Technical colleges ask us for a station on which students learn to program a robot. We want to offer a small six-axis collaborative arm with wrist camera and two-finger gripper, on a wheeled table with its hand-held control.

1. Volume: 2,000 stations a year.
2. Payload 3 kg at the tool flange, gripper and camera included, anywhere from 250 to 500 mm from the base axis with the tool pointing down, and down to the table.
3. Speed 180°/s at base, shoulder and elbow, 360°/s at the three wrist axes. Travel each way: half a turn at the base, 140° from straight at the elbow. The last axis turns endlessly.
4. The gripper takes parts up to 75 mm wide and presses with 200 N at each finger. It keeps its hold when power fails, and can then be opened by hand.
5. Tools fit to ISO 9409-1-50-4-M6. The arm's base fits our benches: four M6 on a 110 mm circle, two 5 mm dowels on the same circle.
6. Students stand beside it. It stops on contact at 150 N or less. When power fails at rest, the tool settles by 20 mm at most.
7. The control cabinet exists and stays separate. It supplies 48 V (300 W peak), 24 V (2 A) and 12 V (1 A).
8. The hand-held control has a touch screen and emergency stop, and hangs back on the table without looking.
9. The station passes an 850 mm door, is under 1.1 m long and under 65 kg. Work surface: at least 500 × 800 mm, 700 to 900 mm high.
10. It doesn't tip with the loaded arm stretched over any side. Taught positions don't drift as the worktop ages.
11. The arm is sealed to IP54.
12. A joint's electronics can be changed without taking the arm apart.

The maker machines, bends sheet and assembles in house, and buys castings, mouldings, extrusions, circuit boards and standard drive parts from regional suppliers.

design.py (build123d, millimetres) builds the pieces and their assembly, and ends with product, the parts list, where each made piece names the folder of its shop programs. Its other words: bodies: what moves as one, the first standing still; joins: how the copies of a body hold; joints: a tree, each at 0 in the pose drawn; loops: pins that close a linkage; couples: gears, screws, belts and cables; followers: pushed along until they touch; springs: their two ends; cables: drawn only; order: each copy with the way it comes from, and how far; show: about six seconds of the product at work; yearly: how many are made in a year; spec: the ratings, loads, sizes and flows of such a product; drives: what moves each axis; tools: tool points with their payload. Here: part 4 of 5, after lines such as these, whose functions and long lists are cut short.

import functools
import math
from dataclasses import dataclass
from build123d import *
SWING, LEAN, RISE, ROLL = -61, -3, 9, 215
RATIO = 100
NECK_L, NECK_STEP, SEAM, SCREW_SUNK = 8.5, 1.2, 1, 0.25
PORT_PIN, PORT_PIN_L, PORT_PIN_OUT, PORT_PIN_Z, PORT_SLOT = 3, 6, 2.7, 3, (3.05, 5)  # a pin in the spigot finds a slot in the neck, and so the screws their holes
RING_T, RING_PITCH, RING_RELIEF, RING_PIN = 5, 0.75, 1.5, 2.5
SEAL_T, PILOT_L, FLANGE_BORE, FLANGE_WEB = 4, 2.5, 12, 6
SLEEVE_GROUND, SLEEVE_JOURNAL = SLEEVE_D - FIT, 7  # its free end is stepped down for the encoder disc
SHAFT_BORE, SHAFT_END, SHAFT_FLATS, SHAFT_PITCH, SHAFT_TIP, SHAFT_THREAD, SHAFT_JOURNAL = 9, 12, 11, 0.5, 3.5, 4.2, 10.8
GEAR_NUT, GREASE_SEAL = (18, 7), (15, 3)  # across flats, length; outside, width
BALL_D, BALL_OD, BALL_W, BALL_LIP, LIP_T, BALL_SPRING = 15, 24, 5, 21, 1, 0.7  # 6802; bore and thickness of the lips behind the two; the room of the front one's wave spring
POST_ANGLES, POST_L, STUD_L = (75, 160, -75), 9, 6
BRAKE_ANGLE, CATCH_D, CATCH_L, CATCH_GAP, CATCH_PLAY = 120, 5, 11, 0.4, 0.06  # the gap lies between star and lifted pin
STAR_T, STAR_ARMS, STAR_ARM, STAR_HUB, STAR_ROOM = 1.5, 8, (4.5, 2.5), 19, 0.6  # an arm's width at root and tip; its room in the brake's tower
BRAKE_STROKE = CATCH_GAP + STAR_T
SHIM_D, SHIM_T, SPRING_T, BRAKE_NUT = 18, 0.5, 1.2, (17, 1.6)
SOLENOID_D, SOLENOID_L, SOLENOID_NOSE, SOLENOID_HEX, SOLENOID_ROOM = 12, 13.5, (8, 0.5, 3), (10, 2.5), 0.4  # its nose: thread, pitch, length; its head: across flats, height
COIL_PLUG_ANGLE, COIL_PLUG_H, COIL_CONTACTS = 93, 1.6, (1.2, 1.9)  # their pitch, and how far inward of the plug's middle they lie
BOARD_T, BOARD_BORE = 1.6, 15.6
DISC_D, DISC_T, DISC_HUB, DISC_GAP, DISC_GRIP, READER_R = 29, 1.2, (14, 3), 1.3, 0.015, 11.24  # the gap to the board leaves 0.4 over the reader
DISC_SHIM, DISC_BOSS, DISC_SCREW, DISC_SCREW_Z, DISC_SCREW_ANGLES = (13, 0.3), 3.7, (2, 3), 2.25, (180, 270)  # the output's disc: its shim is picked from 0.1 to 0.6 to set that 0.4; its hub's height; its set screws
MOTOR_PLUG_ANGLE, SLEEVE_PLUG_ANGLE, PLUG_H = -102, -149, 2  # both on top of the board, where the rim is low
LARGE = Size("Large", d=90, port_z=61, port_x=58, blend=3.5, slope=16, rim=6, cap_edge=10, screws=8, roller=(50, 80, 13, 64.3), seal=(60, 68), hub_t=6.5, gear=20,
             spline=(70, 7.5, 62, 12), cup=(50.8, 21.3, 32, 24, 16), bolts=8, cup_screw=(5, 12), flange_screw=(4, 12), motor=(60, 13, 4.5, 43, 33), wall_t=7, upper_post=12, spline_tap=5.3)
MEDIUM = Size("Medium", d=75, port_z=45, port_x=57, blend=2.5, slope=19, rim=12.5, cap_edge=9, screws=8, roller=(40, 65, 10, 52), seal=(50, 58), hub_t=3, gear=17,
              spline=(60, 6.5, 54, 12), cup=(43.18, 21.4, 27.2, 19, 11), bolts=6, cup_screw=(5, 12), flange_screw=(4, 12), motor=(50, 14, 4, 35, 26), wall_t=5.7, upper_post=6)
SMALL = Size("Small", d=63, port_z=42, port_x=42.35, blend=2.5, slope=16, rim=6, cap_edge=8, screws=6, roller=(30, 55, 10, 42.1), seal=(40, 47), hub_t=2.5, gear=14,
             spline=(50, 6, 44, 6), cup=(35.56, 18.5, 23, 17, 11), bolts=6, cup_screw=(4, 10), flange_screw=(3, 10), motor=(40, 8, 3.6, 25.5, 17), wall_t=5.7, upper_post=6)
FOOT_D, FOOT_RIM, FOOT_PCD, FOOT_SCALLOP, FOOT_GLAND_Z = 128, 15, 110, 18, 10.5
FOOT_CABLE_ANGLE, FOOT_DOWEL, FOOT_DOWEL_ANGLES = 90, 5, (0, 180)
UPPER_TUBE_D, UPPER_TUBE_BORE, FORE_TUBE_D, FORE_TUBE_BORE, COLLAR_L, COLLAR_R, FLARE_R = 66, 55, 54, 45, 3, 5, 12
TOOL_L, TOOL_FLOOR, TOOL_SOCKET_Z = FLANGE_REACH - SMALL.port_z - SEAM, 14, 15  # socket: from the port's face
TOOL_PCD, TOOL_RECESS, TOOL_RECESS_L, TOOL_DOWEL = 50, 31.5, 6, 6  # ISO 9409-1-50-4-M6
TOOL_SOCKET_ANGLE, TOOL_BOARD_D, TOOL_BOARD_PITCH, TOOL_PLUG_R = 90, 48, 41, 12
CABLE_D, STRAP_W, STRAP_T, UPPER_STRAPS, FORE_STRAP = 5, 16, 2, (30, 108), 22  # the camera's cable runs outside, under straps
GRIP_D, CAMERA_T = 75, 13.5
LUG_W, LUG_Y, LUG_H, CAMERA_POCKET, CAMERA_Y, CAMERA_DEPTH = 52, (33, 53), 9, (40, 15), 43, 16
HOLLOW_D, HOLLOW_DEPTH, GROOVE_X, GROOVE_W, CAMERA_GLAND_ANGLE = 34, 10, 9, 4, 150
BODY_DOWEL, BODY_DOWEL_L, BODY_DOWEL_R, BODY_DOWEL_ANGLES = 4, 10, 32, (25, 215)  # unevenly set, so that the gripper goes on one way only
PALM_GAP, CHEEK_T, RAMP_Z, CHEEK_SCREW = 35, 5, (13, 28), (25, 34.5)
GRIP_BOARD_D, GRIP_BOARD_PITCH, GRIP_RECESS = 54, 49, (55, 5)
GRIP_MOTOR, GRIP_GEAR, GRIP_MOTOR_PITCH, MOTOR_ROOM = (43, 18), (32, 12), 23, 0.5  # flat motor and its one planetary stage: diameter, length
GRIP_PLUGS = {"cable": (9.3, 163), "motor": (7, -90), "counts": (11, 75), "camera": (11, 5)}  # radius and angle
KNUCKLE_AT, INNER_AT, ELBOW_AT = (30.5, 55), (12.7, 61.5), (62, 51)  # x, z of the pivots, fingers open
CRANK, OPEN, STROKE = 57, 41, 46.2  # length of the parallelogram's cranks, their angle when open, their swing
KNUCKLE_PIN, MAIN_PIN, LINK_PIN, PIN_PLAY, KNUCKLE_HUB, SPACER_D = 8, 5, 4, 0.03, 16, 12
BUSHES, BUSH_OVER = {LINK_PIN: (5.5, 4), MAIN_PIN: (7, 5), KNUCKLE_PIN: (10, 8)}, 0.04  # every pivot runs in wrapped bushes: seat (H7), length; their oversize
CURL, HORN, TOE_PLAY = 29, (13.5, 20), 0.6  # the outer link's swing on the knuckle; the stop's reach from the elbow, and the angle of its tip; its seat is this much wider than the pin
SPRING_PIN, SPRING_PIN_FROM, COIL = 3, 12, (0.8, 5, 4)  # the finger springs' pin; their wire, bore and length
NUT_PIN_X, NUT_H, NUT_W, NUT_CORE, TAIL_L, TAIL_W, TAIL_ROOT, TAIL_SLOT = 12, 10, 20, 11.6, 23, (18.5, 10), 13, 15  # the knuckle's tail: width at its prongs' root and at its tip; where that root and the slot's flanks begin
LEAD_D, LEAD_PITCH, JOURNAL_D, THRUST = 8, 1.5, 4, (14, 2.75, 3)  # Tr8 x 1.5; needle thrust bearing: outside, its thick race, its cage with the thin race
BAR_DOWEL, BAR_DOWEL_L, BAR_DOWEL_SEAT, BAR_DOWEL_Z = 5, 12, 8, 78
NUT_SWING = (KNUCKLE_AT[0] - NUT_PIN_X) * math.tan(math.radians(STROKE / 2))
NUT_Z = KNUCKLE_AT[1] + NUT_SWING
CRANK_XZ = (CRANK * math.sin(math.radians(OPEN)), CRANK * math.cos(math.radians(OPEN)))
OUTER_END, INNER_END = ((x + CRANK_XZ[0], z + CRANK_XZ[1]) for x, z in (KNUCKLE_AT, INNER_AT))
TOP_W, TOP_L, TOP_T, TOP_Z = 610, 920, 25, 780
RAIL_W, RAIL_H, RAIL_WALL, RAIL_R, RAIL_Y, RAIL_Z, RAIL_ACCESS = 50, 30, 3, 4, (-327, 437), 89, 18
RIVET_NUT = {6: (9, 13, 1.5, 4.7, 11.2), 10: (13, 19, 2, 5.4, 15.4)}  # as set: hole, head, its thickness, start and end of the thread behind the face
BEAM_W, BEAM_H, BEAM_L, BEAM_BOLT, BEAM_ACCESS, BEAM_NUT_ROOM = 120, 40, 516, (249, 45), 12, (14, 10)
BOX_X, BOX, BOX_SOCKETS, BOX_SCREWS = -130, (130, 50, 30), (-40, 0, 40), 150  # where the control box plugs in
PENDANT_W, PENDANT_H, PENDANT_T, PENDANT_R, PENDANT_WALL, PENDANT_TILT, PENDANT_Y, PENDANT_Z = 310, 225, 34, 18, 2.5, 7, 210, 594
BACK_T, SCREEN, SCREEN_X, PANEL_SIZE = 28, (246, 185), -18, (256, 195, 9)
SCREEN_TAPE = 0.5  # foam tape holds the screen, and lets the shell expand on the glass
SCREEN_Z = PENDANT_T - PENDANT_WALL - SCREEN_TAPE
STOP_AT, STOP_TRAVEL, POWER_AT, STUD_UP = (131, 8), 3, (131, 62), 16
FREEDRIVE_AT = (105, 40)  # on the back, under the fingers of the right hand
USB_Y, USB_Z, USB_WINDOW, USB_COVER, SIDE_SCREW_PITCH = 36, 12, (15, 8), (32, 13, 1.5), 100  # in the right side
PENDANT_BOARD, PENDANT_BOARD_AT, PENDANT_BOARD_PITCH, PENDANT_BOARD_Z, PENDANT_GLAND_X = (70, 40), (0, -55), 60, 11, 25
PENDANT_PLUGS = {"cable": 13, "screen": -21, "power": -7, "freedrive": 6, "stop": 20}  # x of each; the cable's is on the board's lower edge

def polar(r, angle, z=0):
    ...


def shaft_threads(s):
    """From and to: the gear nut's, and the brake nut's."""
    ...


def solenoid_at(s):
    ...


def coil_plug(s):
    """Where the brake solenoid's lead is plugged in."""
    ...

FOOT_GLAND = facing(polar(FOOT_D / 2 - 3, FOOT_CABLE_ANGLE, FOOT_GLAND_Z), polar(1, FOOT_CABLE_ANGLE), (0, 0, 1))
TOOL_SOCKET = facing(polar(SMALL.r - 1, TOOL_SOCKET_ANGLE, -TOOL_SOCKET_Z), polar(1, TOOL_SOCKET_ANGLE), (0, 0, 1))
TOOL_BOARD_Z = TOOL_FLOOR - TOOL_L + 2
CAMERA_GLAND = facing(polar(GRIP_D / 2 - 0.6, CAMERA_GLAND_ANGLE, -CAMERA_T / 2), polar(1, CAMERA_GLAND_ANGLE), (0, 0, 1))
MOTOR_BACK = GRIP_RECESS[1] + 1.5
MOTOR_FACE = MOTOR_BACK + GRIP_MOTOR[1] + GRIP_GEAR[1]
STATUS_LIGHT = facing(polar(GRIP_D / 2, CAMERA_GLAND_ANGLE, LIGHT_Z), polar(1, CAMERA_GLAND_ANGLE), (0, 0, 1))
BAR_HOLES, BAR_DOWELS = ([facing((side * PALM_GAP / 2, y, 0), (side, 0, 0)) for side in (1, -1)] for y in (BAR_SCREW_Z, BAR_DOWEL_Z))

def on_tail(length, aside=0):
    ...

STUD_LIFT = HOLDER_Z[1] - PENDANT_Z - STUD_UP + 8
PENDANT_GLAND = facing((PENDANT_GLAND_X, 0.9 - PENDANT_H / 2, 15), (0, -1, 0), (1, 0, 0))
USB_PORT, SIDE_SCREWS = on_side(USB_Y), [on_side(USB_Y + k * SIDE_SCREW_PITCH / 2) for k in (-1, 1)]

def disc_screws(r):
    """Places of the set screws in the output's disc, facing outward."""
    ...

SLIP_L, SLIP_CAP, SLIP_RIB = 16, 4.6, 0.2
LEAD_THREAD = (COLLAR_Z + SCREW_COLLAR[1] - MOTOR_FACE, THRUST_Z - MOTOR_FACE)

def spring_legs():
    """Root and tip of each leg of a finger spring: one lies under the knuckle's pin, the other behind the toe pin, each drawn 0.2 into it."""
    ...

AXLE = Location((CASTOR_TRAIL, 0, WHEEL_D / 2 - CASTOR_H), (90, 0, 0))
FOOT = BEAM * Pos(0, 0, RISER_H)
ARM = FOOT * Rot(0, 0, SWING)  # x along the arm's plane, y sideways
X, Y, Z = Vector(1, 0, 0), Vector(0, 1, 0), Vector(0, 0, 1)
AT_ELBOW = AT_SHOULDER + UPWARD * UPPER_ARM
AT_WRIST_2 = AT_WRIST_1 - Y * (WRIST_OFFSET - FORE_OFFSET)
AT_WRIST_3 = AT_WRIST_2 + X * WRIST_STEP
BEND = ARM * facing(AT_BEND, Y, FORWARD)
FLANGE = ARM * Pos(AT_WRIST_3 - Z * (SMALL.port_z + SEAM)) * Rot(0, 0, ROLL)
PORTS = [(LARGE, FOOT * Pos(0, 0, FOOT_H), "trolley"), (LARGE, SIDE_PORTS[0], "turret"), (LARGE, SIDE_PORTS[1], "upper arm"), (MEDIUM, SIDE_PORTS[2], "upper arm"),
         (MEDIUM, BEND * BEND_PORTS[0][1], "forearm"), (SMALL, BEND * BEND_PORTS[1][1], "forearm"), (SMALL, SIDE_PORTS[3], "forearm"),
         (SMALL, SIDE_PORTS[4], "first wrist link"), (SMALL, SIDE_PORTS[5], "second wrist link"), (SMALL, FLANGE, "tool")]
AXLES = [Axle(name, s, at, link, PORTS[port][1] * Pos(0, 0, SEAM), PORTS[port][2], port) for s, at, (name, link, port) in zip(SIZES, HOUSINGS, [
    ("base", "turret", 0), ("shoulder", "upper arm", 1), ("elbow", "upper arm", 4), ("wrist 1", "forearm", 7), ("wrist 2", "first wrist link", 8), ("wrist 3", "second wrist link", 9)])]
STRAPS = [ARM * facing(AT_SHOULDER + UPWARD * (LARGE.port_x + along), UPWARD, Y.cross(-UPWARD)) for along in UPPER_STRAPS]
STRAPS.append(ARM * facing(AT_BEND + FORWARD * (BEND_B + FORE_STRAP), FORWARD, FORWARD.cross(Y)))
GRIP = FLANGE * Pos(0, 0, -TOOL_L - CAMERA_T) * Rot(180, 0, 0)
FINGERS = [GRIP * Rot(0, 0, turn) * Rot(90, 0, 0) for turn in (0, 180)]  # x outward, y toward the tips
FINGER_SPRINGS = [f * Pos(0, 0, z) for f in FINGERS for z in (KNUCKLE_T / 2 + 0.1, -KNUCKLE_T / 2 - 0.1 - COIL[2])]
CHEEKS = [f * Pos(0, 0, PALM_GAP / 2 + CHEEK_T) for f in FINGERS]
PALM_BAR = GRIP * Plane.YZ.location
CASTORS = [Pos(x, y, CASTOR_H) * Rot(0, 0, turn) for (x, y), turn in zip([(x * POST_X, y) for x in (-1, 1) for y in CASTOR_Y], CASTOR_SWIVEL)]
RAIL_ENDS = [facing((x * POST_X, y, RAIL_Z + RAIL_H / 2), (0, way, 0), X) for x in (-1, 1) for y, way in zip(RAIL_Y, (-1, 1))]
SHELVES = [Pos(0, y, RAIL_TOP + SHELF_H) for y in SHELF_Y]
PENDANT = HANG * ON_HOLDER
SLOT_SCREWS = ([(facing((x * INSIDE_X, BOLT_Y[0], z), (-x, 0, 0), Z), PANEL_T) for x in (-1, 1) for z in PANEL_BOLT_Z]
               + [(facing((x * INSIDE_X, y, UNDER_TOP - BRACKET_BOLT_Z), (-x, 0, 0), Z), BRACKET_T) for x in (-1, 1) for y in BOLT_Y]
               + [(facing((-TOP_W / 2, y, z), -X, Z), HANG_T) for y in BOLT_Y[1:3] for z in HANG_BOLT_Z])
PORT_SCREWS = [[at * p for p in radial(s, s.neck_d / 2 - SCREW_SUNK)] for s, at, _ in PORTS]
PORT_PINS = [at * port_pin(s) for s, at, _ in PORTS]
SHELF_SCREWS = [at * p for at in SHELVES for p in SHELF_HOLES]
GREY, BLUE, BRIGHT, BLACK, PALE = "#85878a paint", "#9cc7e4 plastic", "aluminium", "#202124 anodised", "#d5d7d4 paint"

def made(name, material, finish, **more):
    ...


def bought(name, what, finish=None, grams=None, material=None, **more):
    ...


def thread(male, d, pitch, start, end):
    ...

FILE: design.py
def standoff(name, length):
    return bought(name, f"hexagon standoff M3 x {length}, male and female", "nickel", 0.15 * length + 0.3, "brass", threads=[thread(True, 3, 0.5, 0, -STUD_L), thread(False, 3, 0.5, length, length - min(length - 1, STUD_L))])


def dowel(name, d, length):
    return bought(name, f"hardened dowel pin {d} m6 x {length}, steel, ISO 8734", "ground steel", round(0.0061 * d * d * length, 1), "hardened steel, 60 HRC")


def bush(name, pin, grams):
    return bought(name, "steel-backed PTFE plain bearing {:g} x {:g} x {:g}, ISO 3547".format(pin, *BUSHES[pin]), "tin-plated steel", grams, "mild steel strip with sintered bronze and PTFE lining")


def rivet_nut(name, size, grams):
    return bought(name, f"knurled steel rivet nut M{size} with flat head, as set in a wall of {RAIL_WALL}", "zinc steel", grams, "mild steel", threads=[thread(False, size, {6: 1, 10: 1.5}[size], *RIVET_NUT[size][3:])])


def joint_pieces(s, motor_nm, gear_nm, spring, grams):
    n, (bore, d, wide, _) = s.name, s.roller
    roller = f"crossed roller bearing {bore} x {d} x {wide}, split outer ring"
    gear = f"strain wave reducer, cup set {s.gear} for a hollow shaft, {RATIO} to 1, {gear_nm} N m"
    motor = f"frameless torque motor {s.motor[0]} x {s.motor[1]}, bore {s.motor[4]}, {motor_nm} N m, 48 V winding"
    return (made(f"{n} housing", "aluminium A380", GREY, threads=[thread(False, s.thread_d, RING_PITCH, 0, RING_T - RING_RELIEF)])
            | made(f"{n} cap", "PP", BLUE) | made(f"{n} gasket", "foam", "black rubber") | made(f"{n} band", "rubber EPDM", "black rubber")
            | made(f"{n} sliding ring", "PET", "light grey plastic")
            | made(f"{n} bearing ring", "aluminium 6061-T6", BRIGHT, threads=[thread(True, s.thread_d, RING_PITCH, 0.2, RING_T)])
            | made(f"{n} output flange", "aluminium 7075-T6", "#6d6c66 anodised") | made(f"{n} hub", "aluminium 7075-T6", BRIGHT)
            | made(f"{n} rear plate", "aluminium 6061-T6", BRIGHT, threads=[thread(False, *SOLENOID_NOSE[:2], *(polar(s.brake_r, BRAKE_ANGLE, z) for z in (s.z_tower, s.z_roof)))])
            | made(f"{n} cup washer", "stainless steel 304", "stainless steel") | made(f"{n} sleeve", "stainless steel 304", "stainless steel")
            | made(f"{n} motor shaft", "alloy steel 42CrMo4", "steel", threads=[thread(True, SHAFT_END, SHAFT_PITCH, *span) for span in shaft_threads(s)])
            | made(f"{n} brake star", "steel C45", "blackened steel") | made(f"{n} spiral plate", "stainless steel 304", "stainless steel") | made(f"{n} drive board", "FR4", "green")
            | bought(f"{n} cup screw", "ISO4762 M{}x{}".format(*s.cup_screw)) | bought(f"{n} flange screw", "ISO4762 M{}x{}".format(*s.flange_screw))
            | bought(f"{n} brake spring", f"wave spring washer 12 x 18 x {spring}", "bright steel", grams[8], "spring steel", flexible=True)
            | bought(f"{n} roller outer ring", roller, "ground steel", grams[0], "bearing steel") | bought(f"{n} roller inner ring", roller, "ground steel", grams[1], "bearing steel")
            | bought(f"{n} lip seal", f"shaft seal {s.seal[0]} x {s.seal[1]} x {SEAL_T}", "black rubber", 3, "rubber NBR")
            | bought(f"{n} circular spline", gear, "grey steel", grams[2], "cast iron") | bought(f"{n} flexspline", gear, "bright steel", grams[3], "alloy steel")
            | bought(f"{n} wave generator", gear, "bright steel", grams[4], "bearing steel")
            | bought(f"{n} stator", motor, "steel", grams[5], "laminated silicon steel") | bought(f"{n} winding", motor, "copper", grams[6] / 2, "copper")
            | bought(f"{n} rotor", motor, "nickel", grams[7], "steel ring with neodymium magnets"))


CASTOR, STOP = "twin-wheel castor 75, M10 x 15, wheel brake, 75 kg", "low-profile emergency stop with collar, 16 mm, twist release, 2 NC, 24 V 1 A"
SOLENOID = "tubular locking solenoid 12 x 13.5, 12 V, 18 ohm, 0.2 W holding, nose M8 x 0.5, case-hardened pin 5 with a spring of 0.3 N, lead with plug"
SHAFT_BEARING = f"ball bearing 6802-2RS C3, {BALL_D} x {BALL_OD} x {BALL_W}"  # the larger clearance is for its m5 seat
SLIP_RING, THRUST_BEARING = "capsule slip ring 5.8, 4 ways, 48 V 1 A", "needle thrust bearing AXK 0414 between races LS and AS 0414, 4.4 kN"
GRIP_MOTOR_UNIT = "brushless flat motor 43 x 18 with encoder, 24 V, 11000 rpm free, 20.8 mN m for each A, 0.6 ohm, on a one-stage planetary gearhead 32 x 12, 10 to 1, with Tr8 x 1.5 lead screw"
PIECES = (
    joint_pieces(LARGE, 0.6, 40, "0.4, two turns nested, 1.7 free, 280 N at 1.2", (157, 113, 130, 56, 84, 88, 79, 65, 0.85))
    | joint_pieces(MEDIUM, 0.42, 24, "0.4, 1.8 free, 170 N at 1.2", (93, 67, 75, 30, 45, 69, 45, 49, 0.4))
    | joint_pieces(SMALL, 0.1, 7.8, "0.25, 2 free, 50 N at 1.2", (71, 49, 45, 18, 27, 30, 31, 22, 0.25))
    | made("Gear nut", "aluminium 6061-T6", BRIGHT, threads=[thread(False, SHAFT_END, SHAFT_PITCH, 0, GREASE_SEAL[1] - GEAR_NUT[1])]) | made("Sleeve bush", "acetal (POM)", "black plastic")
    | made("Foot", "aluminium 6061-T6", BRIGHT) | made("Upper tube", "aluminium 6061-T6", BRIGHT) | made("Forearm tube", "aluminium 6061-T6", BRIGHT)
    | made("Elbow bend", "aluminium A380", GREY) | made("Tool flange", "aluminium 6061-T6", BRIGHT)
    | made("Tool board", "FR4", "green") | made("Gripper board", "FR4", "green") | made("Pendant board", "FR4", "green")
    | made("Camera housing", "aluminium 6061-T6", BLACK) | made("Gripper body", "aluminium 6061-T6", BLACK) | made("Cheek", "aluminium 6061-T6", BLACK)
    | made("Palm bar", "aluminium 6061-T6", BLACK) | made("Drive nut", "phosphor bronze", "bronze", threads=[thread(False, LEAD_D, LEAD_PITCH, NUT_H / 2, -NUT_H / 2)])
    | made("Slide block", "phosphor bronze", "bronze") | made("Knuckle", "aluminium 7075-T6", BLACK)
    | made("Outer link", "aluminium 6061-T6", BLACK) | made("Inner link", "aluminium 6061-T6", BLACK) | made("Distal link", "aluminium 6061-T6", BLACK)
    | made("Fingertip", "aluminium 6061-T6", BRIGHT) | made("Finger pad", "rubber NBR", "#a9aaa8 rubber")
    | made("Left rail", "mild steel S235", PALE) | made("Right rail", "mild steel S235", PALE) | made("Upright", "aluminium 6063-T6", BRIGHT)
    | made("Foot shelf", "steel DC01", PALE) | made("Cabinet floor", "steel DC01", PALE) | made("Front panel", "steel DC01", "#e2e4e2 paint")
    | made("Left bracket", "mild steel S235", PALE) | made("Right bracket", "mild steel S235", PALE) | made("Table top", "MDF", "#dfe0de paint")
    | made("Cross member", "mild steel S235", PALE) | made("Riser", "aluminium 6061-T6", BRIGHT)
    | made("Nut plate", "mild steel S235", "zinc steel") | made("Pendant plate", "mild steel S235", PALE) | made("Pendant holder", "steel DC01", PALE)
    | made("Pendant back", "PC-ABS", BLUE) | made("Pendant front", "PC-ABS", "#b9bdbb plastic")
    | {name: {"bought": size} for size, names in {
        "ISO4762 M8x20": ["Upright screw"], "ISO4762 M6x55": ["Foot bolt"], "ISO4762 M6x30": ["Riser screw"], "ISO4762 M6x14": ["Camera screw", "Cross member screw"], "ISO4762 M5x16": ["Body screw"],
        "ISO4762 M3x12": ["Spline screw"], "ISO4762 M2.5x6": ["Board screw"], "ISO4026 M2x3": ["Disc screw"],
        "ISO7380 M6x12": ["Slot screw"], "ISO7380 M6x16": ["Shelf screw"], "ISO7380 M4x6": ["Holder screw"], "ISO7380 M3x6": ["Cap screw"], "ISO7380 M3x5": ["Plate screw"],
        "ISO10642 M3x8": ["Port screw", "Motor screw"], "ISO10642 M3x10": ["Bar screw", "Tip screw"], "ISO10642 M4x12": ["Cheek screw"],
        "TAPPING 4.2x9.5": ["Box screw"], "TAPPING 4.2x19": ["Top screw"], "TAPPING 2.9x9.5": ["Pendant board screw", "Shell screw", "Side screw"],
        "ISO7040 M6": ["Cross member nut"], "NYLON M3": ["Cap washer"]}.items() for name in names}
    | bought("Shaft bearing inner ring", SHAFT_BEARING, "ground steel", 2.1, "bearing steel") | bought("Shaft bearing outer ring", SHAFT_BEARING, "ground steel", 5.3, "bearing steel")
    | dowel("Foot dowel", FOOT_DOWEL, 16) | dowel("Tool dowel", TOOL_DOWEL, 12) | dowel("Knuckle pin", KNUCKLE_PIN, PALM_GAP + 2 * CHEEK_T) | dowel("Stub pin", MAIN_PIN, 12)
    | dowel("Nut pin", LINK_PIN, NUT_W) | dowel("Outer pin", LINK_PIN, 26) | dowel("Inner pin", LINK_PIN, 32)
    | dowel("Port pin", PORT_PIN, PORT_PIN_L) | dowel("Body dowel", BODY_DOWEL, BODY_DOWEL_L) | dowel("Spring pin", SPRING_PIN, 16) | dowel("Bar dowel", BAR_DOWEL, BAR_DOWEL_L)
    | bush("Knuckle bush", KNUCKLE_PIN, 1.6) | bush("Inner link bush", MAIN_PIN, 0.7) | bush("Finger bush", LINK_PIN, 0.3)
    | bought("Collar washer", "thrust washer 6 x 12 x 1, sintered bronze, oiled", "bronze", 0.6, "sintered bronze") | bought("Collar shim", "shim ring 6 x 12 x 0.3, steel, DIN 988", "bright steel", 0.2, "steel")
    | bought("Grease seal", "shaft seal 8 x 15 x 3, without garter spring", "black rubber", 0.6, "rubber NBR")
    | bought("Brake nut", "thin lock nut M12 x 0.5, 17 across flats", "zinc steel", 1.7, "steel", threads=[thread(False, SHAFT_END, SHAFT_PITCH, 0, BRAKE_NUT[1])])
    | bought("Bearing spring", "wave spring washer 20 x 23.6 x 0.4, 60 N", "bright steel", 0.4, "spring steel", flexible=True)
    | bought("Friction washer", "torque limiter's friction washer 12 x 18 x 0.5, bore with two flats of 11, sintered friction bronze", "bronze", 0.6, "bronze")
    | bought("Motor encoder ring", "nonius encoder disc 29, 32 and 31 pole pairs, on a steel hub, bore 10.8", "#3a3a3c plastic", 5.3, "steel")
    | bought("Output encoder ring", "nonius encoder disc 29, 32 and 31 pole pairs, on a steel hub for two set screws, bore 7", "#3a3a3c plastic", 7.5, "steel",
             threads=[thread(False, DISC_SCREW[0], 0.4, *(p.position for p in ends)) for ends in zip(disc_screws(DISC_HUB[0] / 2), disc_screws(SLEEVE_JOURNAL / 2))])
    | bought("Disc shim", "shim ring 7 x 13 x 0.3, steel, DIN 988", "bright steel", 0.2, "steel")
    | bought("Brake solenoid", SOLENOID, "zinc steel", 9, "steel", threads=[thread(True, *SOLENOID_NOSE[:2], 0, -SOLENOID_NOSE[2])])
    | bought("Catch pin", SOLENOID, "bright steel", 1.7, "case-hardened steel, 58 HRC")
    | standoff("Lower standoff", POST_L) | standoff("Long standoff", LARGE.upper_post) | standoff("Short standoff", SMALL.upper_post)
    | bought("Slip ring stator", SLIP_RING, "black plastic", 2, "PBT") | bought("Slip ring rotor", SLIP_RING, "gold", 2, "PBT")
    | bought("Upper strap", "hook-and-loop cable strap 16 x 280", "black fabric", 4, "fabric") | bought("Forearm strap", "hook-and-loop cable strap 16 x 240", "black fabric", 3, "fabric")
    | bought("Tool socket", "M8 panel socket, 8 pins, 30 V 1.5 A", "nickel", 4, "brass", threads=[thread(True, 8, 1, 0, -6), thread(True, 8, 1, 2, 7)])
    | bought("Socket cap", "dust cap M8 x 1", "black plastic", 0.5, "PA6", threads=[thread(False, 8, 1, 2, 7)])
    | bought("Camera", "USB camera module, 5 megapixels, with two lights, 5 V 1.5 W", "black plastic", 14, "PC")
    | bought("Light pipe", "press-in light pipe 2 x 9.5, ribbed", "#3f6fe0 plastic", 0.05, "PC")
    | bought("Camera gland", "cable gland M8 x 1, for a cable of 5", "black plastic", 2, "PA6", threads=[thread(True, 8, 1, 0, -6)])
    | bought("Cable gland", "cable gland M12 x 1.5, for a cable of 7", "black plastic", 4, "PA6", threads=[thread(True, 12, 1.5, 0, -8)])
    | bought("Gland nut", "lock nut M12 x 1.5", "black plastic", 1, "PA6", threads=[thread(False, 12, 1.5, 0, 3)])
    | bought("Gripper motor", GRIP_MOTOR_UNIT, "steel", 150, "steel", threads=[thread(False, 3, 0.5, (x, 0, 0), (x, 0, -4.5)) for x in (GRIP_MOTOR_PITCH / 2, -GRIP_MOTOR_PITCH / 2)])
    | bought("Lead screw", GRIP_MOTOR_UNIT, "bright steel", 15, "stainless steel", threads=[thread(True, LEAD_D, LEAD_PITCH, *LEAD_THREAD)])
    | bought("Thrust race", THRUST_BEARING, "ground steel", 3, "bearing steel") | bought("Thrust cage", THRUST_BEARING, "ground steel", 1.8, "bearing steel")
    | bought("Finger spring", "torsion spring, wire 0.8, bore 5, 4 turns, wound up 40 degrees as fitted, 38 N mm", "bright steel", 0.4, "spring steel", flexible=True)
    | bought("Knuckle spacer", "spacer sleeve 8.2 x 12 x 13.4, acetal", "black plastic", 1.1, "acetal")
    | bought("Slot nut", "T-slot nut for profile, slot 8, M6, steel", "zinc steel", 13.8, "mild steel", threads=[thread(False, 6, 1, 1.2, -6.4)])
    | bought("Upright cap", "end cap for profile 40 x 110, ribbed", "#4a4b50 plastic", 14, "PA6") | bought("Rail plug", "ribbed tube plug 50 x 30 x 3", "#4a4b50 plastic", 6, "HDPE")
    | rivet_nut("Rivet nut", 10, 10.7) | rivet_nut("Shelf rivet nut", 6, 4.3)
    | bought("Castor stem", CASTOR, "zinc steel", 35, "steel", threads=[thread(True, 10, 1.5, 0, 15)]) | bought("Castor fork", CASTOR, "#4c4d4f plastic", 70, "PA6")
    | bought("Castor hubs", CASTOR, "#a7a8a6 plastic", 80, "PA6") | bought("Castor tyre", CASTOR, "#5b5c5b rubber", 30, "polyurethane")
    | bought("Socket box", "distribution box with three sockets, 48 V 10 A", "black plastic", 220, "PBT")
    | bought("Touch screen", "12.1 inch touch display with controller and USB host, 12 V 8 W", "#9a9b96 plastic", 700, "glass")
    | bought("Screen tape", f"double-sided acrylic foam tape 5 x {SCREEN_TAPE}", "black rubber", 1.6, "foam")
    | bought("Stop button body", STOP, "#f0b020 plastic", 22, "PA6", threads=[thread(True, 16, 1, 0, -12)]) | bought("Stop button head", STOP, "#d8342a plastic", 6, "PA6")
    | bought("Stop button nut", "panel nut M16 x 1", "black plastic", 1, "PA6", threads=[thread(False, 16, 1, 0, 4)])
    | bought("Power button", "lit push button 12 mm, 24 V 1 A, 1 NO", "#6fae7c plastic", 8, "PC", threads=[thread(True, 12, 0.75, 0, -10)])
    | bought("Power button nut", "panel nut M12 x 0.75", "nickel", 1.5, "brass", threads=[thread(False, 12, 0.75, 0, 3)])
    | bought("Freedrive button", "push button 12 mm, 24 V 1 A, 1 NO", "black plastic", 7, "PC", threads=[thread(True, 12, 0.75, 0, -10)])
    | bought("Freedrive button nut", "panel nut M12 x 0.75", "nickel", 1.5, "brass", threads=[thread(False, 12, 0.75, 0, 3)])
    | bought("USB socket", "snap-in USB-A panel socket with rubber flap, 5 V 0.5 A", "black plastic", 6, "PA6")
    | bought("Hanging stud", "shoulder screw for plastics 3.2 x 8, shoulder 4 x 1.9, countersunk head 8", "zinc steel", 1.5, "steel", threads=[thread(True, 3.2, -1.3, 0, -8)]))


# ================================================================ bodies, joins, joints and order
def n(piece, *numbers):
    return [f"{piece}-{k}" for k in numbers or (1,)]


def upto(piece, last, first=1):
    return n(piece, *range(first, last + 1))


def point(at, *p):
    return [round(v, 4) for v in (at * Pos(*p or (0, 0, 0))).position]


def way(at, *v):
    return [round(c, 6) for c in ((at * Pos(*v or (0, 0, 1))).position - at.position).normalized()]


def put(names, direction=None, travel=40, **more):
    return {"put": [names] if isinstance(names, str) else list(names), **({"from": list(direction), "travel": travel} if direction else {}), **more}


def aside(name, steps, direction, travel):
    return [{"group": name, "steps": steps}, put("@" + name, direction, travel)]


def hinge(name, on, moves, at, **more):
    return {"name": name, "type": "hinge", "on": on, "moves": moves, "at": point(at), "axis": way(at), **more}


def two(s):
    return 2


def three(s):
    return 3


BODIES = {name: [] for name in ("trolley", "turret", "upper arm", "forearm", "first wrist link", "second wrist link", "tool")}
# Every thread in the arm and the gripper but those of the caps gets medium thread locker, and the gears' screws are class 12.9; neither is listed
JOINS, JOINTS, COUPLES, DRIVES = [], [], [], []
ELBOW_BENT = 90 - LEAN - RISE  # from stretched
# Range, rated and peak torque, speed. Rated is the lesser of the gear's own and the motor's through a gear of 70%.
# The controller allows the elbow 360 each way too, but the wrist meets the shoulder just past 160; that is the range given
# The ranges are the bare arm's. With the camera's cable strapped on, the wrists are kept to about half a turn each way in the controller
AXES = {"base": ([-360, 360], 40, 56, 180), "shoulder": ([-360, 360], 40, 56, 180), "elbow": ([ELBOW_BENT - 160, ELBOW_BENT + 160], 24, 28, 180),
        "wrist 1": ([-360, 360], 7, 12, 360), "wrist 2": ([-360, 360], 7, 12, 360), "wrist 3": (None, 7, 12, 360)}


def pin_in(port, spigot):
    """Enters the pin of a port's spigot; gives the step that fits it."""
    name = f"Port pin-{port + 1}"
    BODIES[PORTS[port][2]].append(name)
    JOINS.append([name, spigot, "press"])
    return put(name, way(PORT_PINS[port]), 10)


def build_joint(j):
    """Enters a joint's copies, joins and axes; gives the steps that build it, and those that close it once its leads are plugged in."""
    k, s, c = AXLES.index(j), j.s, j.copy
    inner, outer, shims, set_screws = (j.copies(name, two) for name in ("Shaft bearing inner ring", "Shaft bearing outer ring", "Friction washer", "Disc screw"))
    spline_screws, cup_bolts, flange_bolts = j.copies("Spline screw", lambda s: s.spline[3]), j.sized("cup screw", s.bolts), j.sized("flange screw", s.bolts)
    spring, motor_ring, output_ring, solenoid, pin = (j.copies(name)[0] for name in ("Bearing spring", "Motor encoder ring", "Output encoder ring", "Brake solenoid", "Catch pin"))
    gear_nut, seal, brake_nut, disc_shim = (j.copies(name)[0] for name in ("Gear nut", "Grease seal", "Brake nut", "Disc shim"))
    lower, plate_screws, cap_washers, cap_screws = (j.copies(name, three) for name in ("Lower standoff", "Plate screw", "Cap washer", "Cap screw"))
    upper = j.copies("Long standoff", three) if s is LARGE else upto("Short standoff", 3 * k - 3, 3 * k - 5)
    coils, guide = j.sized("winding", 2), j.copies("Sleeve bush") if k < 5 else ["Slip ring stator-1", "Slip ring rotor-1"]

    BODIES[j.link] += [*map(c, ("housing", "cap", "gasket", "bearing ring", "lip seal", "roller outer ring", "circular spline", "stator", "rear plate", "drive board", "spiral plate")),
                       *coils, *outer, *spline_screws, *lower, *upper, *plate_screws, *cap_washers, *cap_screws, spring, solenoid, guide[0]]
    BODIES[j.out_link] += [*map(c, ("output flange", "hub", "roller inner ring", "flexspline", "cup washer", "sleeve", "sliding ring")), *cup_bolts, *flange_bolts, disc_shim, output_ring, *set_screws, *guide[1:]]
    BODIES[f"{j.name} rotor"] = [*map(c, ("motor shaft", "rotor", "wave generator", "brake spring")), *inner, *shims, gear_nut, seal, brake_nut, motor_ring]
    BODIES[f"{j.name} star"], BODIES[f"{j.name} catch"] = [c("brake star")], [pin]
    # The output's disc lifts off by hand, and then the board; the solenoid screws out by itself. Hub and gear come out at the other end.
    JOINS.extend([[c("stator"), c("housing"), "glue"], [c("rotor"), c("motor shaft"), "glue"], [c("sleeve"), c("hub"), "glue"], [outer[1], c("rear plate"), "glue"],
                  [c("lip seal"), c("bearing ring"), "press"], [seal, gear_nut, "press"], [guide[0], c("spiral plate"), "press" if k < 5 else "glue"],
                  *([name, c("motor shaft"), "press"] for name in (*inner, motor_ring)), *([name, c("sleeve"), "press"] for name in guide[1:])])

    span, rated, peak, speed = AXES[j.name]
    on, moves, sense = (j.out_link, j.link, 1) if k < 2 else (j.link, j.out_link, -1)
    JOINTS.extend([hinge(j.name, on, moves, j.at * Pos(0, 0, (RING_T + s.z_roller) / 2), **({"range": span} if span else {})),
                   hinge(f"{j.name} motor", j.link, f"{j.name} rotor", j.at * Pos(0, 0, s.z_stack)),
                   hinge(f"{j.name} slip", f"{j.name} rotor", f"{j.name} star", j.at * Pos(0, 0, s.z_brake + SHIM_T + STAR_T / 2), holds_by=[shims[1], c("brake star")]),
                   {"name": f"{j.name} brake", "type": "slide", "on": j.link, "moves": f"{j.name} catch", "at": point(j.at * solenoid_at(s)[0]), "axis": way(j.at, 0, 0, -1),
                    "range": [0, BRAKE_STROKE], "holds_by": [solenoid, pin]}])
    COUPLES.append({"follows": f"{j.name} motor", "drive": j.name, "ratio": sense * RATIO, "between": [c("wave generator"), c("flexspline")], "unit": True})
    DRIVES.append({"joint": j.name, "by": [c("stator"), c("rotor")], "rated": rated, "peak": peak, "speed": speed, "brake": True})

    top, seam, far = way(j.at), way(j.at, 0, 0, -1), s.top + 10
    steps = [put(c("housing")), put([c("stator"), *coils], top, far), put(spring, top, far),
             *aside(f"{j.name} shaft", [put(c("motor shaft")), put(c("rotor"), top, 50), put([inner[0], outer[0]], seam, 30), put([inner[1], outer[1]], top, 30)], top, far),
             put(c("rear plate"), top, far), put(lower, top, far),
             put(c("wave generator"), seam, far), *aside(f"{j.name} nut", [put(gear_nut), put(seal, seam, 10)], seam, far),
             # The two splines are meshed on the bench, and go in as one; the shaft is turned slowly while the wave generator enters them.
             *aside(f"{j.name} output", [put(c("hub")), put(c("sleeve"), top, far), put(c("flexspline"), top, far), put(c("cup washer"), top, far), put(cup_bolts, top, far),
                                         put(c("circular spline"), top, far)], seam, far),
             put(spline_screws, seam, far), put([c("roller outer ring"), c("roller inner ring")], seam, 30),
             *aside(f"{j.name} ring", [put(c("bearing ring")), put(c("lip seal"), seam, 10)], seam, 20),
             put(c("output flange"), seam, 20), put(flange_bolts, seam, 30), put(c("sliding ring"), seam, 20), pin_in(j.port, c("output flange")),
             *(put(name, top, 70) for name in (shims[0], c("brake star"), shims[1], c("brake spring"), brake_nut, motor_ring)),
             put([solenoid, pin], top, 70), put(c("drive board"), top, 70), put(disc_shim, top, 50), put(output_ring, top, 50),
             *(put(name, way(j.at * p), s.r) for name, p in zip(set_screws, disc_screws(0))), put(upper, top, 50),
             *aside(f"{j.name} plate", [put(c("spiral plate")), put(guide, top, 25)], top, 40), put(plate_screws, top, 30)]
    return steps, [put(c("gasket"), top, 50), put(c("cap"), top, 50), put(cap_washers, top, 20), put(cap_screws, top, 20)]


def fasten(port):
    """Enters a port's screws and band; gives the steps that fit them."""
    (s, _, link), first = PORTS[port], sum(size.screws for size, _, _ in PORTS[:port])
    screws, rubber = upto("Port screw", first + s.screws, first + 1), f"{s.name} band-{sum(size is s for size, _, _ in PORTS[:port + 1])}"
    BODIES[link] += [*screws, rubber]
    return [*(put(name, way(at), 15) for name, at in zip(screws, PORT_SCREWS[port])), put(rubber, in_place="opened")]  # the band is stretched on


BUILT = [build_joint(j) for j in AXLES]


def joint_onto(k, port, sense=1):
    return [*aside(f"{AXLES[k].name} joint", BUILT[k][0], way(PORTS[port][1], 0, 0, sense), 30), *fasten(port)]


def tube_onto(name, port):
    return [*aside(f"tube at port {port}", [put(name), pin_in(port, name), pin_in(port + 1, name)], way(PORTS[port][1]), 30), *fasten(port)]


FLANGE_STEPS = [put("Tool flange-1"), put("Tool board-1", way(FLANGE), 40), put(n("Board screw", 1, 2), way(FLANGE), 40),
                *(put(name, way(FLANGE * TOOL_SOCKET), 15) for name in ("Tool socket-1", "Socket cap-1"))]
ARM_STEPS = [put(n("Foot dowel", 1, 2), Z, 20), *aside("foot", [put("Foot-1"), put("Cable gland-2", way(FOOT * FOOT_GLAND), 20)], Z, 20),
             put(upto("Foot bolt", 4), Z, 130),
             *joint_onto(0, 0), *joint_onto(1, 1), *tube_onto("Upper tube-1", 2), *joint_onto(2, 3, -1), put("Elbow bend-1", way(PORTS[4][1], 0, 0, -1), 30), *fasten(4), *tube_onto("Forearm tube-1", 5),
             *joint_onto(3, 6, -1), *joint_onto(4, 7, -1), *joint_onto(5, 8, -1), *aside("tool flange", FLANGE_STEPS, -Z, 30), *fasten(9),
             *(step for _, closing in BUILT for step in closing)]
BODIES["upper arm"] += ["Upper tube-1", "Upper strap-1", "Upper strap-2"]
BODIES["forearm"] += ["Elbow bend-1", "Forearm tube-1", "Forearm strap-1"]
JOINS += [["Upper strap-1", "Upper tube-1", "tie"], ["Upper strap-2", "Upper tube-1", "tie"], ["Forearm strap-1", "Forearm tube-1", "tie"]]  # hook and loop

# The gripper: the lead screw draws the nut toward the wrist, and the blocks on the nut's pins swing both knuckles shut.
# The screw's lead angle of 3.8 degrees locks it. At 1.5 N m and a friction of 0.15 it pulls 1850 N, which gives each pad 280 N; at 0.21, still 220 N.
BODIES["tool"] += [*(f"{name}-1" for name in ("Tool flange", "Tool board", "Tool socket", "Socket cap", "Tool dowel", "Camera housing", "Camera", "Camera gland", "Gripper body", "Gripper board",
                                              "Light pipe", "Gripper motor", "Collar shim", "Collar washer", "Thrust cage", "Palm bar")),
                   *(copy for name in ("Board screw", "Camera screw", "Body screw", "Cheek screw", "Knuckle spacer", "Stub pin") for copy in upto(name, 4)),
                   *(copy for name in ("Body dowel", "Motor screw", "Cheek", "Bar screw", "Bar dowel", "Knuckle pin") for copy in upto(name, 2))]
BODIES |= {"lead screw": ["Lead screw-1", "Thrust race-1"], "nut": ["Drive nut-1", "Nut pin-1", "Nut pin-2"]}
NUT_TRAVEL, BLOCK_TRAVEL = 2 * NUT_SWING, math.hypot(KNUCKLE_AT[0] - NUT_PIN_X, NUT_SWING) - KNUCKLE_AT[0] + NUT_PIN_X
GRIP_TURNS = round(360 * NUT_TRAVEL / LEAD_PITCH - 4)
JOINTS += [hinge("grip", "tool", "lead screw", GRIP * Pos(0, 0, MOTOR_FACE), range=[0, GRIP_TURNS]),
           {"name": "nut", "type": "slide", "on": "tool", "moves": "nut", "at": point(GRIP, 0, 0, NUT_Z), "axis": way(GRIP, 0, 0, -1), "range": [0, NUT_TRAVEL]}]
COUPLES.append({"follows": "nut", "drive": "grip", "ratio": LEAD_PITCH / 360, "between": ["Drive nut-1", "Lead screw-1"]})
DRIVES.append({"joint": "grip", "by": ["Gripper motor-1", "Lead screw-1"], "rated": 0.5, "peak": 1.5, "speed": 6600})
JOINS += [["Camera-1", "Camera housing-1", "glue"], ["Light pipe-1", "Gripper body-1", "press"], *([pin, "Camera housing-1", "press"] for pin in ("Tool dowel-1", *n("Body dowel", 1, 2))),
          *([pin, "Drive nut-1", "press"] for pin in n("Nut pin", 1, 2)), *([pin, "Palm bar-1", "press"] for pin in n("Bar dowel", 1, 2)),
          *([f"Stub pin-{k + 1}", f"Cheek-{k // 2 + 1}", "press"] for k in range(4)), *([f"Knuckle pin-{a}", f"Cheek-{b}", "press"] for a in (1, 2) for b in (1, 2))]
LOOPS, FOLLOWERS, SPRINGS, FINGER_STEPS, TIPWARD = [], [], [], [], way(GRIP)

for k, (side, f) in enumerate(zip(("left", "right"), FINGERS), 1):
    pins, screws, coils = upto("Outer pin", 3 * k, 3 * k - 2), n("Tip screw", 2 * k - 1, 2 * k), n("Finger spring", 2 * k - 1, 2 * k)
    knuckle, outer_link, inner_link, distal, tip, pad = (f"{name}-{k}" for name in ("Knuckle", "Outer link", "Inner link", "Distal link", "Fingertip", "Finger pad"))
    bushes = {knuckle: [*upto("Finger bush", 6 * k - 4, 6 * k - 5), f"Knuckle bush-{k}"], distal: upto("Finger bush", 6 * k, 6 * k - 3), inner_link: n("Inner link bush", 2 * k - 1, 2 * k)}
    bushed = {link: [put(link), put(names[::2], way(f), 15), put(names[1::2], way(f, 0, 0, -1), 15)] for link, names in bushes.items()}
    along_tail = way(f, *(Vector(on_tail(1)) - Vector(KNUCKLE_AT)))
    BODIES |= {f"{side} knuckle": [knuckle, f"Spring pin-{k}", *coils, *bushes[knuckle]], f"{side} outer link": [outer_link, *pins], f"{side} inner link": [inner_link, f"Inner pin-{k}", *bushes[inner_link]],
               f"{side} finger": [distal, tip, pad, *screws, *bushes[distal]], f"{side} block": [f"Slide block-{k}"]}
    JOINS += [[name, link, "press"] for link, names in bushes.items() for name in names]
    JOINS += [*([pin, outer_link, "press"] for pin in pins), [f"Spring pin-{k}", knuckle, "press"], [f"Inner pin-{k}", inner_link, "press"], [pad, tip, "glue"]]
    JOINTS += [hinge(f"{side} knuckle", "tool", f"{side} knuckle", f * Pos(KNUCKLE_AT), range=[0, STROKE]),
               hinge(f"{side} curl", f"{side} knuckle", f"{side} outer link", f * Pos(ELBOW_AT), range=[-CURL, 0], after={"grip": round(0.65 * GRIP_TURNS)}),
               hinge(f"{side} inner link", "tool", f"{side} inner link", f * Pos(INNER_AT), range=[-15, STROKE]),  # an open finger gives outward too, against its springs
               hinge(f"{side} finger", f"{side} outer link", f"{side} finger", f * Pos(OUTER_END), range=[-STROKE, 52]),
               {"name": f"{side} block", "type": "slide", "on": f"{side} knuckle", "moves": f"{side} block", "at": point(f, NUT_PIN_X, NUT_Z), "axis": along_tail, "range": [-BLOCK_TRAVEL, 0]}]
    FOLLOWERS.append({"joint": f"{side} curl", "between": [pins[1], knuckle], "toward": 1})
    SPRINGS += [{"copy": coil, **{end: [f"{side} {body}", point(at, *leg[1])] for end, body, leg in zip(("from", "to"), ("knuckle", "outer link"), spring_legs())}}
                for coil, at in zip(coils, FINGER_SPRINGS[2 * k - 2:])]
    LOOPS += [{"between": [f"{side} block", "nut"], "at": point(f, NUT_PIN_X, NUT_Z), "axis": way(f)},
              {"between": [f"{side} finger", f"{side} inner link"], "at": point(f, *INNER_END), "axis": way(f)}]
    FINGER_STEPS += aside(f"{side} finger", [
        *bushed[distal], put(tip, way(f, -1, 0, 0), 10), put(screws, way(f, 1, 0, 0), 20), put(pad, way(f, -1, 0, 0), 10),
        *aside(f"{side} inner link", bushed[inner_link], way(f, -CRANK_XZ[0], -CRANK_XZ[1], 0), 25), put(f"Inner pin-{k}", way(f), 40), put(outer_link, way(f, 0, -1, 0), 25),
        *aside(f"{side} knuckle", [*bushed[knuckle], put(f"Spring pin-{k}", way(f), 20), put(coils[0], way(f), 10), put(coils[1], way(f, 0, 0, -1), 10)], way(f, 0, -1, 0), 30),
        put(pins, way(f), 35), put(f"Knuckle pin-{k}", way(f), 40), put(f"Knuckle spacer-{2 * k - 1}", way(f), 30), put(f"Knuckle spacer-{2 * k}", way(f, 0, 0, -1), 30)],
        [-v for v in along_tail], 25)
GRIPPER_STEPS = [put("Gripper body-1"), put("Light pipe-1", way(GRIP * STATUS_LIGHT), 15), put("Gripper motor-1", way(GRIP, 0, 0, -1), 45), put(n("Motor screw", 1, 2), TIPWARD, 50),
                 put("Gripper board-1", way(GRIP, 0, 0, -1), 15), put(n("Board screw", 3, 4), way(GRIP, 0, 0, -1), 20),
                 *(put(name, TIPWARD, 20) for name in ("Collar shim-1", "Collar washer-1", "Lead screw-1")),
                 *aside("nut", [put("Drive nut-1"), *(put(f"Slide block-{k}", way(f, 1, 0, 0), 15) for k, f in enumerate(FINGERS, 1)), put(n("Nut pin", 1, 2), way(GRIP, 0, 1, 0), 30)], TIPWARD, 35),
                 put(["Thrust race-1", "Thrust cage-1"], TIPWARD, 20),
                 *aside("palm bar", [put("Palm bar-1"), *(put(f"Bar dowel-{k}", way(PALM_BAR * p), 15) for k, p in enumerate(BAR_DOWELS, 1))], TIPWARD, 20), *FINGER_STEPS,
                 *(step for k, c in enumerate(CHEEKS, 1) for step in (put(f"Cheek-{k}", way(c), 20), put([*n("Cheek screw", 2 * k - 1, 2 * k), f"Bar screw-{k}"], way(c), 20), put(n("Stub pin", 2 * k - 1, 2 * k), way(c), 20)))]
TOOL_STEPS = [*aside("camera", [put("Camera housing-1"), put("Camera-1", TIPWARD, 25), put("Camera gland-1", way(GRIP * CAMERA_GLAND), 15),
                                put("Tool dowel-1", way(FLANGE), 15), put(n("Body dowel", 1, 2), TIPWARD, 15)], TIPWARD, 20),
              put(upto("Camera screw", 4), TIPWARD, 25), *aside("gripper", GRIPPER_STEPS, TIPWARD, 20), put(upto("Body screw", 4), TIPWARD, 165)]

# The trolley and its pendant.
for k, c in enumerate(CASTORS, 1):
    BODIES |= {f"castor {k}": [f"Castor fork-{k}"], f"wheels {k}": [f"Castor hubs-{k}", *n("Castor tyre", 2 * k - 1, 2 * k)]}
    JOINTS += [hinge(f"swivel {k}", "trolley", f"castor {k}", c * Pos(0, 0, -15)), hinge(f"axle {k}", f"castor {k}", f"wheels {k}", c * AXLE, holds_by=[f"Castor fork-{k}", f"Castor hubs-{k}"])]
    rail_name = "Left rail-1" if k < 3 else "Right rail-1"
    JOINS += [[f"Rivet nut-{k}", rail_name, "crimp"], [f"Rail plug-{k}", rail_name, "press"], [f"Upright cap-{k}", f"Upright-{k}", "press"]]
RAIL_NUTS = {"Left rail-1": n("Shelf rivet nut", 3, 4, 7, 8), "Right rail-1": n("Shelf rivet nut", 1, 2, 5, 6)}
JOINS += [[nut, rail_name, "crimp"] for rail_name, nuts in RAIL_NUTS.items() for nut in nuts]  # all rivet nuts are set by folding their necks behind the wall
JOINS += [[pin, "Riser-1", "press"] for pin in n("Foot dowel", 1, 2)]
JOINS += [["Screen tape-1", name, "glue"] for name in ("Pendant front-1", "Touch screen-1")]
JOINS += [["USB socket-1", "Pendant back-1", "snap"], *([stud, "Pendant holder-1", "rests"] for stud in n("Hanging stud", 1, 2))]
FACE, BACK = way(PENDANT), way(PENDANT, 0, 0, -1)
BODIES["stop button"] = ["Stop button head-1"]
JOINTS.append({"name": "stop", "type": "slide", "on": "trolley", "moves": "stop button", "at": point(PENDANT, *STOP_AT, PENDANT_T), "axis": BACK, "range": [0, STOP_TRAVEL],
               "holds_by": ["Stop button body-1", "Stop button head-1"]})
PENDANT_STEPS = [put("Pendant back-1"), put("Pendant board-1", FACE, 30), put(n("Pendant board screw", 1, 2), FACE, 30), put(n("Hanging stud", 1, 2), BACK, 15),
                 put("Freedrive button-1", BACK, 25), put("Freedrive button nut-1", FACE, 30), put("USB socket-1", way(PENDANT * USB_PORT), 20),
                 put("Cable gland-1", way(PENDANT * PENDANT_GLAND), 15), put("Gland nut-1", path=[[8 * v for v in way(PENDANT, 0, 1, 0)], [30 * v for v in FACE]]),
                 *aside("pendant face", [put("Pendant front-1"), put("Screen tape-1", BACK, 20), put("Touch screen-1", BACK, 20), put(["Stop button body-1", "Stop button head-1"], FACE, 35),
                                         put("Stop button nut-1", BACK, 35), put("Power button-1", FACE, 25), put("Power button nut-1", BACK, 25)], FACE, 35),
                 put(upto("Shell screw", 6), BACK, 35), put(n("Side screw", 1, 2), way(PENDANT * USB_PORT), 15)]
TROLLEY_STEPS = [put("Left rail-1"), put(RAIL_NUTS["Left rail-1"], X, 20), put("Foot shelf-1", X, 20), put("Cabinet floor-1", X, 20),
                 *aside("right rail", [put("Right rail-1"), put(RAIL_NUTS["Right rail-1"], -X, 20)], X, 20),
                 *(put(f"Shelf screw-{k + 1}", way(at), 25) for k, at in enumerate(SHELF_SCREWS)), put("Socket box-1", Z, 20), put(n("Box screw", 1, 2), Z, 70),
                 put(upto("Upright", 4), Z, 20), put(upto("Upright screw", 8), -Z, 60), put(upto("Rivet nut", 4), -Z, 25),
                 *(put(f"Rail plug-{k + 1}", way(at), 20) for k, at in enumerate(RAIL_ENDS)),
                 *(put([f"Castor stem-{k}", *BODIES[f"castor {k}"], *BODIES[f"wheels {k}"]], -Z, 25) for k in range(1, 5)),
                 *(put(f"Slot nut-{k + 1}", Z, TOP_Z + 20 - at.position.Z) for k, (at, _) in enumerate(SLOT_SCREWS)),
                 put("Front panel-1", Z, 680), put("Left bracket-1", Z, 120), put("Right bracket-1", Z, 120), put("Pendant plate-1", -X, 20),
                 *(put(f"Slot screw-{k + 1}", way(at), 20) for k, (at, _) in enumerate(SLOT_SCREWS)),
                 *aside("cross member", [put("Cross member-1"), put("Nut plate-1", X, BEAM_L), put("Riser-1", Z, 20), put(n("Riser screw", 1, 2), Z, 50)], Y, 220),
                 put(upto("Cross member screw", 4), -Z, 60), put(upto("Cross member nut", 4), Z, 20),
                 put("Pendant holder-1", -X, 20), put(upto("Holder screw", 4), -X, 40), put("Table top-1", Z, 40), put(upto("Upright cap", 4), Z, 15),
                 *(put(n("Top screw", *numbers), path=[[0, 0, -120], [0, out, 0]]) for numbers, out in (((1, 2, 5, 6), -500), ((3, 4, 7, 8), 350)))]
ORDER = [*TROLLEY_STEPS, *ARM_STEPS, *TOOL_STEPS,
         *(put(strap, in_place="wound") for strap in ("Upper strap-1", "Upper strap-2", "Forearm strap-1")),
         {"group": "pendant", "steps": PENDANT_STEPS}, put("@pendant", path=[[STUD_LIFT * v for v in way(PENDANT, 0, 1, 0)], [30 * v for v in FACE]])]


# ================================================================ cables
def on(body, at, *points):
    """Points of a cable's course, given in a frame on that body."""
    return [(body, (at * Pos(p)).position) for p in points]


def cable(d, finish, line):
    return {"d": d, "finish": finish, "through": [[body, [round(v, 2) for v in p], [round(v, 3) for v in heading.normalized()]] for body, p, heading in line]}


def runs_of(course):
    return [b - a for (_, a), (_, b) in zip(course, course[1:])]


def hanging(d, course):
    """A sheathed cable that sweeps through its points; it leaves and arrives along the first and the last run."""
    runs = [run.normalized() for run in runs_of(course)]
    headings = [runs[0], runs[0], *(a + b for a, b in zip(runs[1:-2], runs[2:-1])), runs[-1], runs[-1]]
    return [cable(d, "black rubber", [(body, p, heading) for (body, p), heading in zip(course, headings)])]


def wires(d, course, colours=("red", "black", "white", "grey")):
    """A bundle of wires on straight runs, bent round each corner of the course."""
    runs, count = runs_of(course), len(colours)
    spread = 0.52 * d / math.sin(math.pi / count) if count > 1 else 0
    room = [run.length / (1 if k in (0, len(runs) - 1) else 2) for k, run in enumerate(runs)]
    line = [(*course[0], runs[0].normalized())]
    for k, (body, corner) in enumerate(course[1:]):
        before, after = runs[k].normalized(), runs[min(k + 1, len(runs) - 1)].normalized()
        reach = min((3.1 * d + spread) * math.tan(math.radians(before.get_angle(after) / 2)), *room[k:k + 2])
        for p, heading in ((corner - before * reach, before), (corner + after * reach, after)):
            if (p - line[-1][1]).length > 0.4:
                line.append((body, p, heading))
    across, laid, last = Plane((0, 0, 0), z_dir=line[0][2]).x_dir, [], line[0][2]
    for body, p, heading in line:
        if last.cross(heading).length > 1e-6:
            across = across.rotate(Axis((0, 0, 0), last.cross(heading)), last.get_angle(heading))
        laid.append([(body, p + across.rotate(Axis((0, 0, 0), heading), 360 * k / count) * spread, heading) for k in range(count)])
        last = heading
    return [cable(d, f"{colour} plastic", strand) for colour, strand in zip(colours, zip(*laid))]


def through_shaft(j):
    """From the output flange up the sleeve, in which the wires twist, over the bush's lip and round the spiral plate's edge to the board."""
    return on(j.out_link, j.at, (0, 0, -SEAM - NECK_L), (0, 0, j.s.z_pilot)) + on(j.link, j.at, (0, 0, j.s.z_sleeve - 6), polar(-0.5, SLEEVE_PLUG_ANGLE, j.s.z_spiral + 4.4)) + over_plate(j)


def plug_z(s):
    return s.z_board + BOARD_T + 1.2


def over_plate(j):
    s = j.s
    return on(j.link, j.at, *(polar(r, SLEEVE_PLUG_ANGLE, z) for r, z in ((s.plug_r + 3.8, s.z_spiral + 3.2), (s.plug_r + 3.8, plug_z(s)), (s.plug_r, plug_z(s)))))


def to_port(j):
    """From the board down through its notch and the rear plate's, and out of the pocket to the port's face."""
    s, window = j.s, j.s.z_wall + 10
    return on(j.link, j.at, (s.plug_r, 0, plug_z(s)), (s.way_r, 0, plug_z(s)), (s.way_r, 0, window), (s.r + 3, 0, window), (s.port_x, 0, s.port_z))


def motor_leads(j):
    """Out through the pot's notch under the rear plate, up the pocket and over the board's edge."""
    s, coil = j.s, j.s.z_pot - 4.3
    course = ((s.motor[0] / 2 - 1.6, coil), (s.way_r, coil), (s.way_r, plug_z(s)), (s.plug_r, plug_z(s)))
    return wires(1, on(j.link, j.at, *(polar(r, MOTOR_PLUG_ANGLE, z) for r, z in course)), ("brown", "blue", "white"))


def brake_leads(j):
    """From the solenoid's side, each down to its own contact of the plug."""
    pitch, inward = COIL_CONTACTS
    middle, plug = solenoid_at(j.s)[0].position, coil_plug(j.s) + polar(-inward, COIL_PLUG_ANGLE, COIL_PLUG_H)
    leads = []
    for colour, side, rise in (("red", -1, 3.7), ("black", 1, 2.5)):
        contact = plug + polar(side * pitch / 2, COIL_PLUG_ANGLE + 90)
        start, above = (Vector(p.X, p.Y, plug.Z + rise) for p in (middle, contact))
        leads += wires(0.6, on(j.link, j.at, start + (above - start).normalized() * SOLENOID_D / 2, above, contact), (colour,))
    return leads


BASE, SHOULDER, ELBOW, WRIST_1, WRIST_2, WRIST_3 = AXLES
FLOOR, SHEATH_END = Pos(0, 0, 0), polar(36, FOOT_CABLE_ANGLE, FOOT_GLAND_Z)
TOOL_TOP, GRIP_TOP = TOOL_BOARD_Z + BOARD_T, GRIP_RECESS[1] - BOARD_T
BUS = [(1.2, on("trolley", FOOT, SHEATH_END, (0, 0, FOOT_GLAND_Z)) + through_shaft(BASE)),
       (1.2, to_port(BASE) + through_shaft(SHOULDER)[1:]),
       (1, to_port(SHOULDER) + to_port(ELBOW)[::-1]),
       (1, through_shaft(ELBOW)[::-1] + on("forearm", BEND, (0, 0, -20), (20, 0, 0)) + to_port(WRIST_1)[::-1]),
       (1, through_shaft(WRIST_1)[:0:-1] + to_port(WRIST_2)[::-1]),
       (1, through_shaft(WRIST_2)[:0:-1] + to_port(WRIST_3)[::-1]),
       (1, over_plate(WRIST_3)[::-1] + on(WRIST_3.link, WRIST_3.at, polar(6.5, SLEEVE_PLUG_ANGLE, SMALL.z_spiral + 3))),
       (1, on("tool", WRIST_3.at, (0, 0, SMALL.z_spiral - SLIP_L)) + on("tool", FLANGE, (0, 0, TOOL_TOP + 4))),
       (1, on("tool", FLANGE, *(polar(r, TOOL_SOCKET_ANGLE, z) for r, z in ((TOOL_PLUG_R, TOOL_TOP + 1.3), (TOOL_PLUG_R + 3, TOOL_TOP + 1.3), (21, -TOOL_SOCKET_Z), (24.5, -TOOL_SOCKET_Z)))))]
GRIP_CABLE, GRIP_PHASES, GRIP_COUNTS, GRIP_CAMERA = (polar(*place) for place in GRIP_PLUGS.values())
GRIP_LEADS = [[polar(GRIP_D / 2 - 6, CAMERA_GLAND_ANGLE, -CAMERA_T / 2), GRIP_CABLE - Z * CAMERA_T / 2, GRIP_CABLE + Z * (GRIP_TOP - 4)],
              [(0, -1.2, MOTOR_BACK), (0, -1.2, -3), GRIP_PHASES * 0.75 - Z * 3, GRIP_PHASES * 0.75 + Z * (GRIP_TOP - 1.2), GRIP_PHASES + Z * (GRIP_TOP - 1.2)],
              [(0, 1.2, MOTOR_BACK), (0, 1.2, -5), GRIP_COUNTS - Z * 5, GRIP_COUNTS + Z * (GRIP_TOP - 4)],
              [GRIP_CAMERA + Z * (GRIP_TOP - 4), GRIP_CAMERA - Z * 4.2, (GROOVE_X, 13, -2.8), (GROOVE_X, CAMERA_Y - CAMERA_POCKET[1] / 2, -2.8)]]
PLUG_Z, (LOW_EDGE, HIGH_EDGE) = PENDANT_BOARD_Z + BOARD_T + 1.3, (PENDANT_BOARD_AT[1] + k * (PENDANT_BOARD[1] / 2 - 1) for k in (-1, 1))
PENDANT_LEADS = [[(PENDANT_GLAND_X, 8 - PENDANT_H / 2, 15), (PENDANT_GLAND_X, -96, 15), (PENDANT_PLUGS["cable"], LOW_EDGE - 8, PLUG_Z), (PENDANT_PLUGS["cable"], LOW_EDGE, PLUG_Z)],
                 *([(PENDANT_PLUGS[name], HIGH_EDGE, PLUG_Z), (PENDANT_PLUGS[name], y, PLUG_Z), end] for name, y, end in (
                     ("screen", -15, (PENDANT_PLUGS["screen"], -15, SCREEN_Z - PANEL_SIZE[2])), ("stop", STOP_AT[1], (STOP_AT[0] - 7, STOP_AT[1], PLUG_Z)),
                     ("power", POWER_AT[1], (POWER_AT[0] - 5, POWER_AT[1], PENDANT_T - 16)), ("freedrive", FREEDRIVE_AT[1], (FREEDRIVE_AT[0] - 5, FREEDRIVE_AT[1], PLUG_Z)))),
                 [(USB_PORT * Pos(0, 0, -16)).position, (120, USB_Y, USB_Z), (120, USB_Y, PENDANT_T - PENDANT_WALL - 5), (SCREEN_X + PANEL_SIZE[0] / 2, USB_Y, PENDANT_T - PENDANT_WALL - 5)]]


def to_socket(k):
    return on("trolley", SHELVES[1] * Pos(BOX_X + BOX_SOCKETS[k], 0, BOX[2] + 25), (0, 0, 30), (0, 0, 0))


def under_strap(body, at, tube_d):
    return on(body, at, *(((tube_d + CABLE_D) / 2 + 0.3, 0, z) for z in (STRAP_W / 2, -STRAP_W / 2)))


def over_rear_edge(x, d):
    edge, lying = TOP_L / 2, TOP_Z + d / 2 + 0.3
    return on("trolley", FLOOR, (x - 55, edge - 62, lying), (x - 10, edge - 15, lying + 1), (x, edge + 8, TOP_Z), (x, edge + 22, TOP_Z - 45), (x - 15, edge + 10, TOP_Z - 130))


SPARE_LOOPS = [(-288 + 8 * (k + turn / 6), y, z) for k in range(5) for turn, (y, z) in enumerate(((182, 440), (140, 398), (140, 192), (182, 150), (224, 192), (224, 398)))]
CAMERA_COURSE = (on("tool", GRIP * CAMERA_GLAND, (0, 0, -5), (0, 0, 20), (0, 0, 45))
                 + on("second wrist link", ARM * Pos(AT_WRIST_3), (97, 67, -62), (70, 62, -14), (20, 44, 20))
                 + on("first wrist link", ARM * Pos(AT_WRIST_2), (45, 44, 38)) + on("forearm", ARM, (198, -50, 466))
                 + on("forearm", STRAPS[2], (37, 0, 75)) + under_strap("forearm", STRAPS[2], FORE_TUBE_D) + on("forearm", ARM, (35, -28, 438), (-5, -48, 435), (-38, -85, 429))
                 + on("upper arm", ARM * Pos(AT_ELBOW), (-46, -14, 16), (-46, -14, -25)) + on("upper arm", STRAPS[1], (42, 0, 24))
                 + under_strap("upper arm", STRAPS[1], UPPER_TUBE_D) + on("upper arm", STRAPS[0], (36, 0, 40)) + under_strap("upper arm", STRAPS[0], UPPER_TUBE_D)
                 + on("upper arm", STRAPS[0], (49, 2, -23)) + on("upper arm", ARM, (-75, -124, 150)) + on("turret", ARM, (-72, -110, 58)) + on("trolley", ARM, (-76, -68, 17), (-78, -20, 4))
                 + on("trolley", FLOOR, (-25, 366, TOP_Z + 3)) + over_rear_edge(70, CABLE_D) + on("trolley", FLOOR, (-20, 360, 440), (-80, 215, 290)) + to_socket(2))
ARM_COURSE = (on("trolley", FOOT, SHEATH_END) + on("trolley", FOOT * FOOT_GLAND, (0, 0, 22)) + over_rear_edge(88, 7)
              + on("trolley", FLOOR, (-40, 400, 520), (-200, 290, 490), (-275, 235, 470), *SPARE_LOOPS, (-235, 185, 445), (-190, 190, 380)) + to_socket(0))
PENDANT_COURSE = (on("trolley", PENDANT * PENDANT_GLAND, (0, 0, -7), (0, 0, 25))
                  + on("trolley", FLOOR, (-356, 200, 385), (-346, 262, 295), (-338, 328, 262), (-331, 372, 276), (-317, 397, 300), (-275, 408, 322), (-215, 350, 325), (-150, 225, 285)) + to_socket(1))
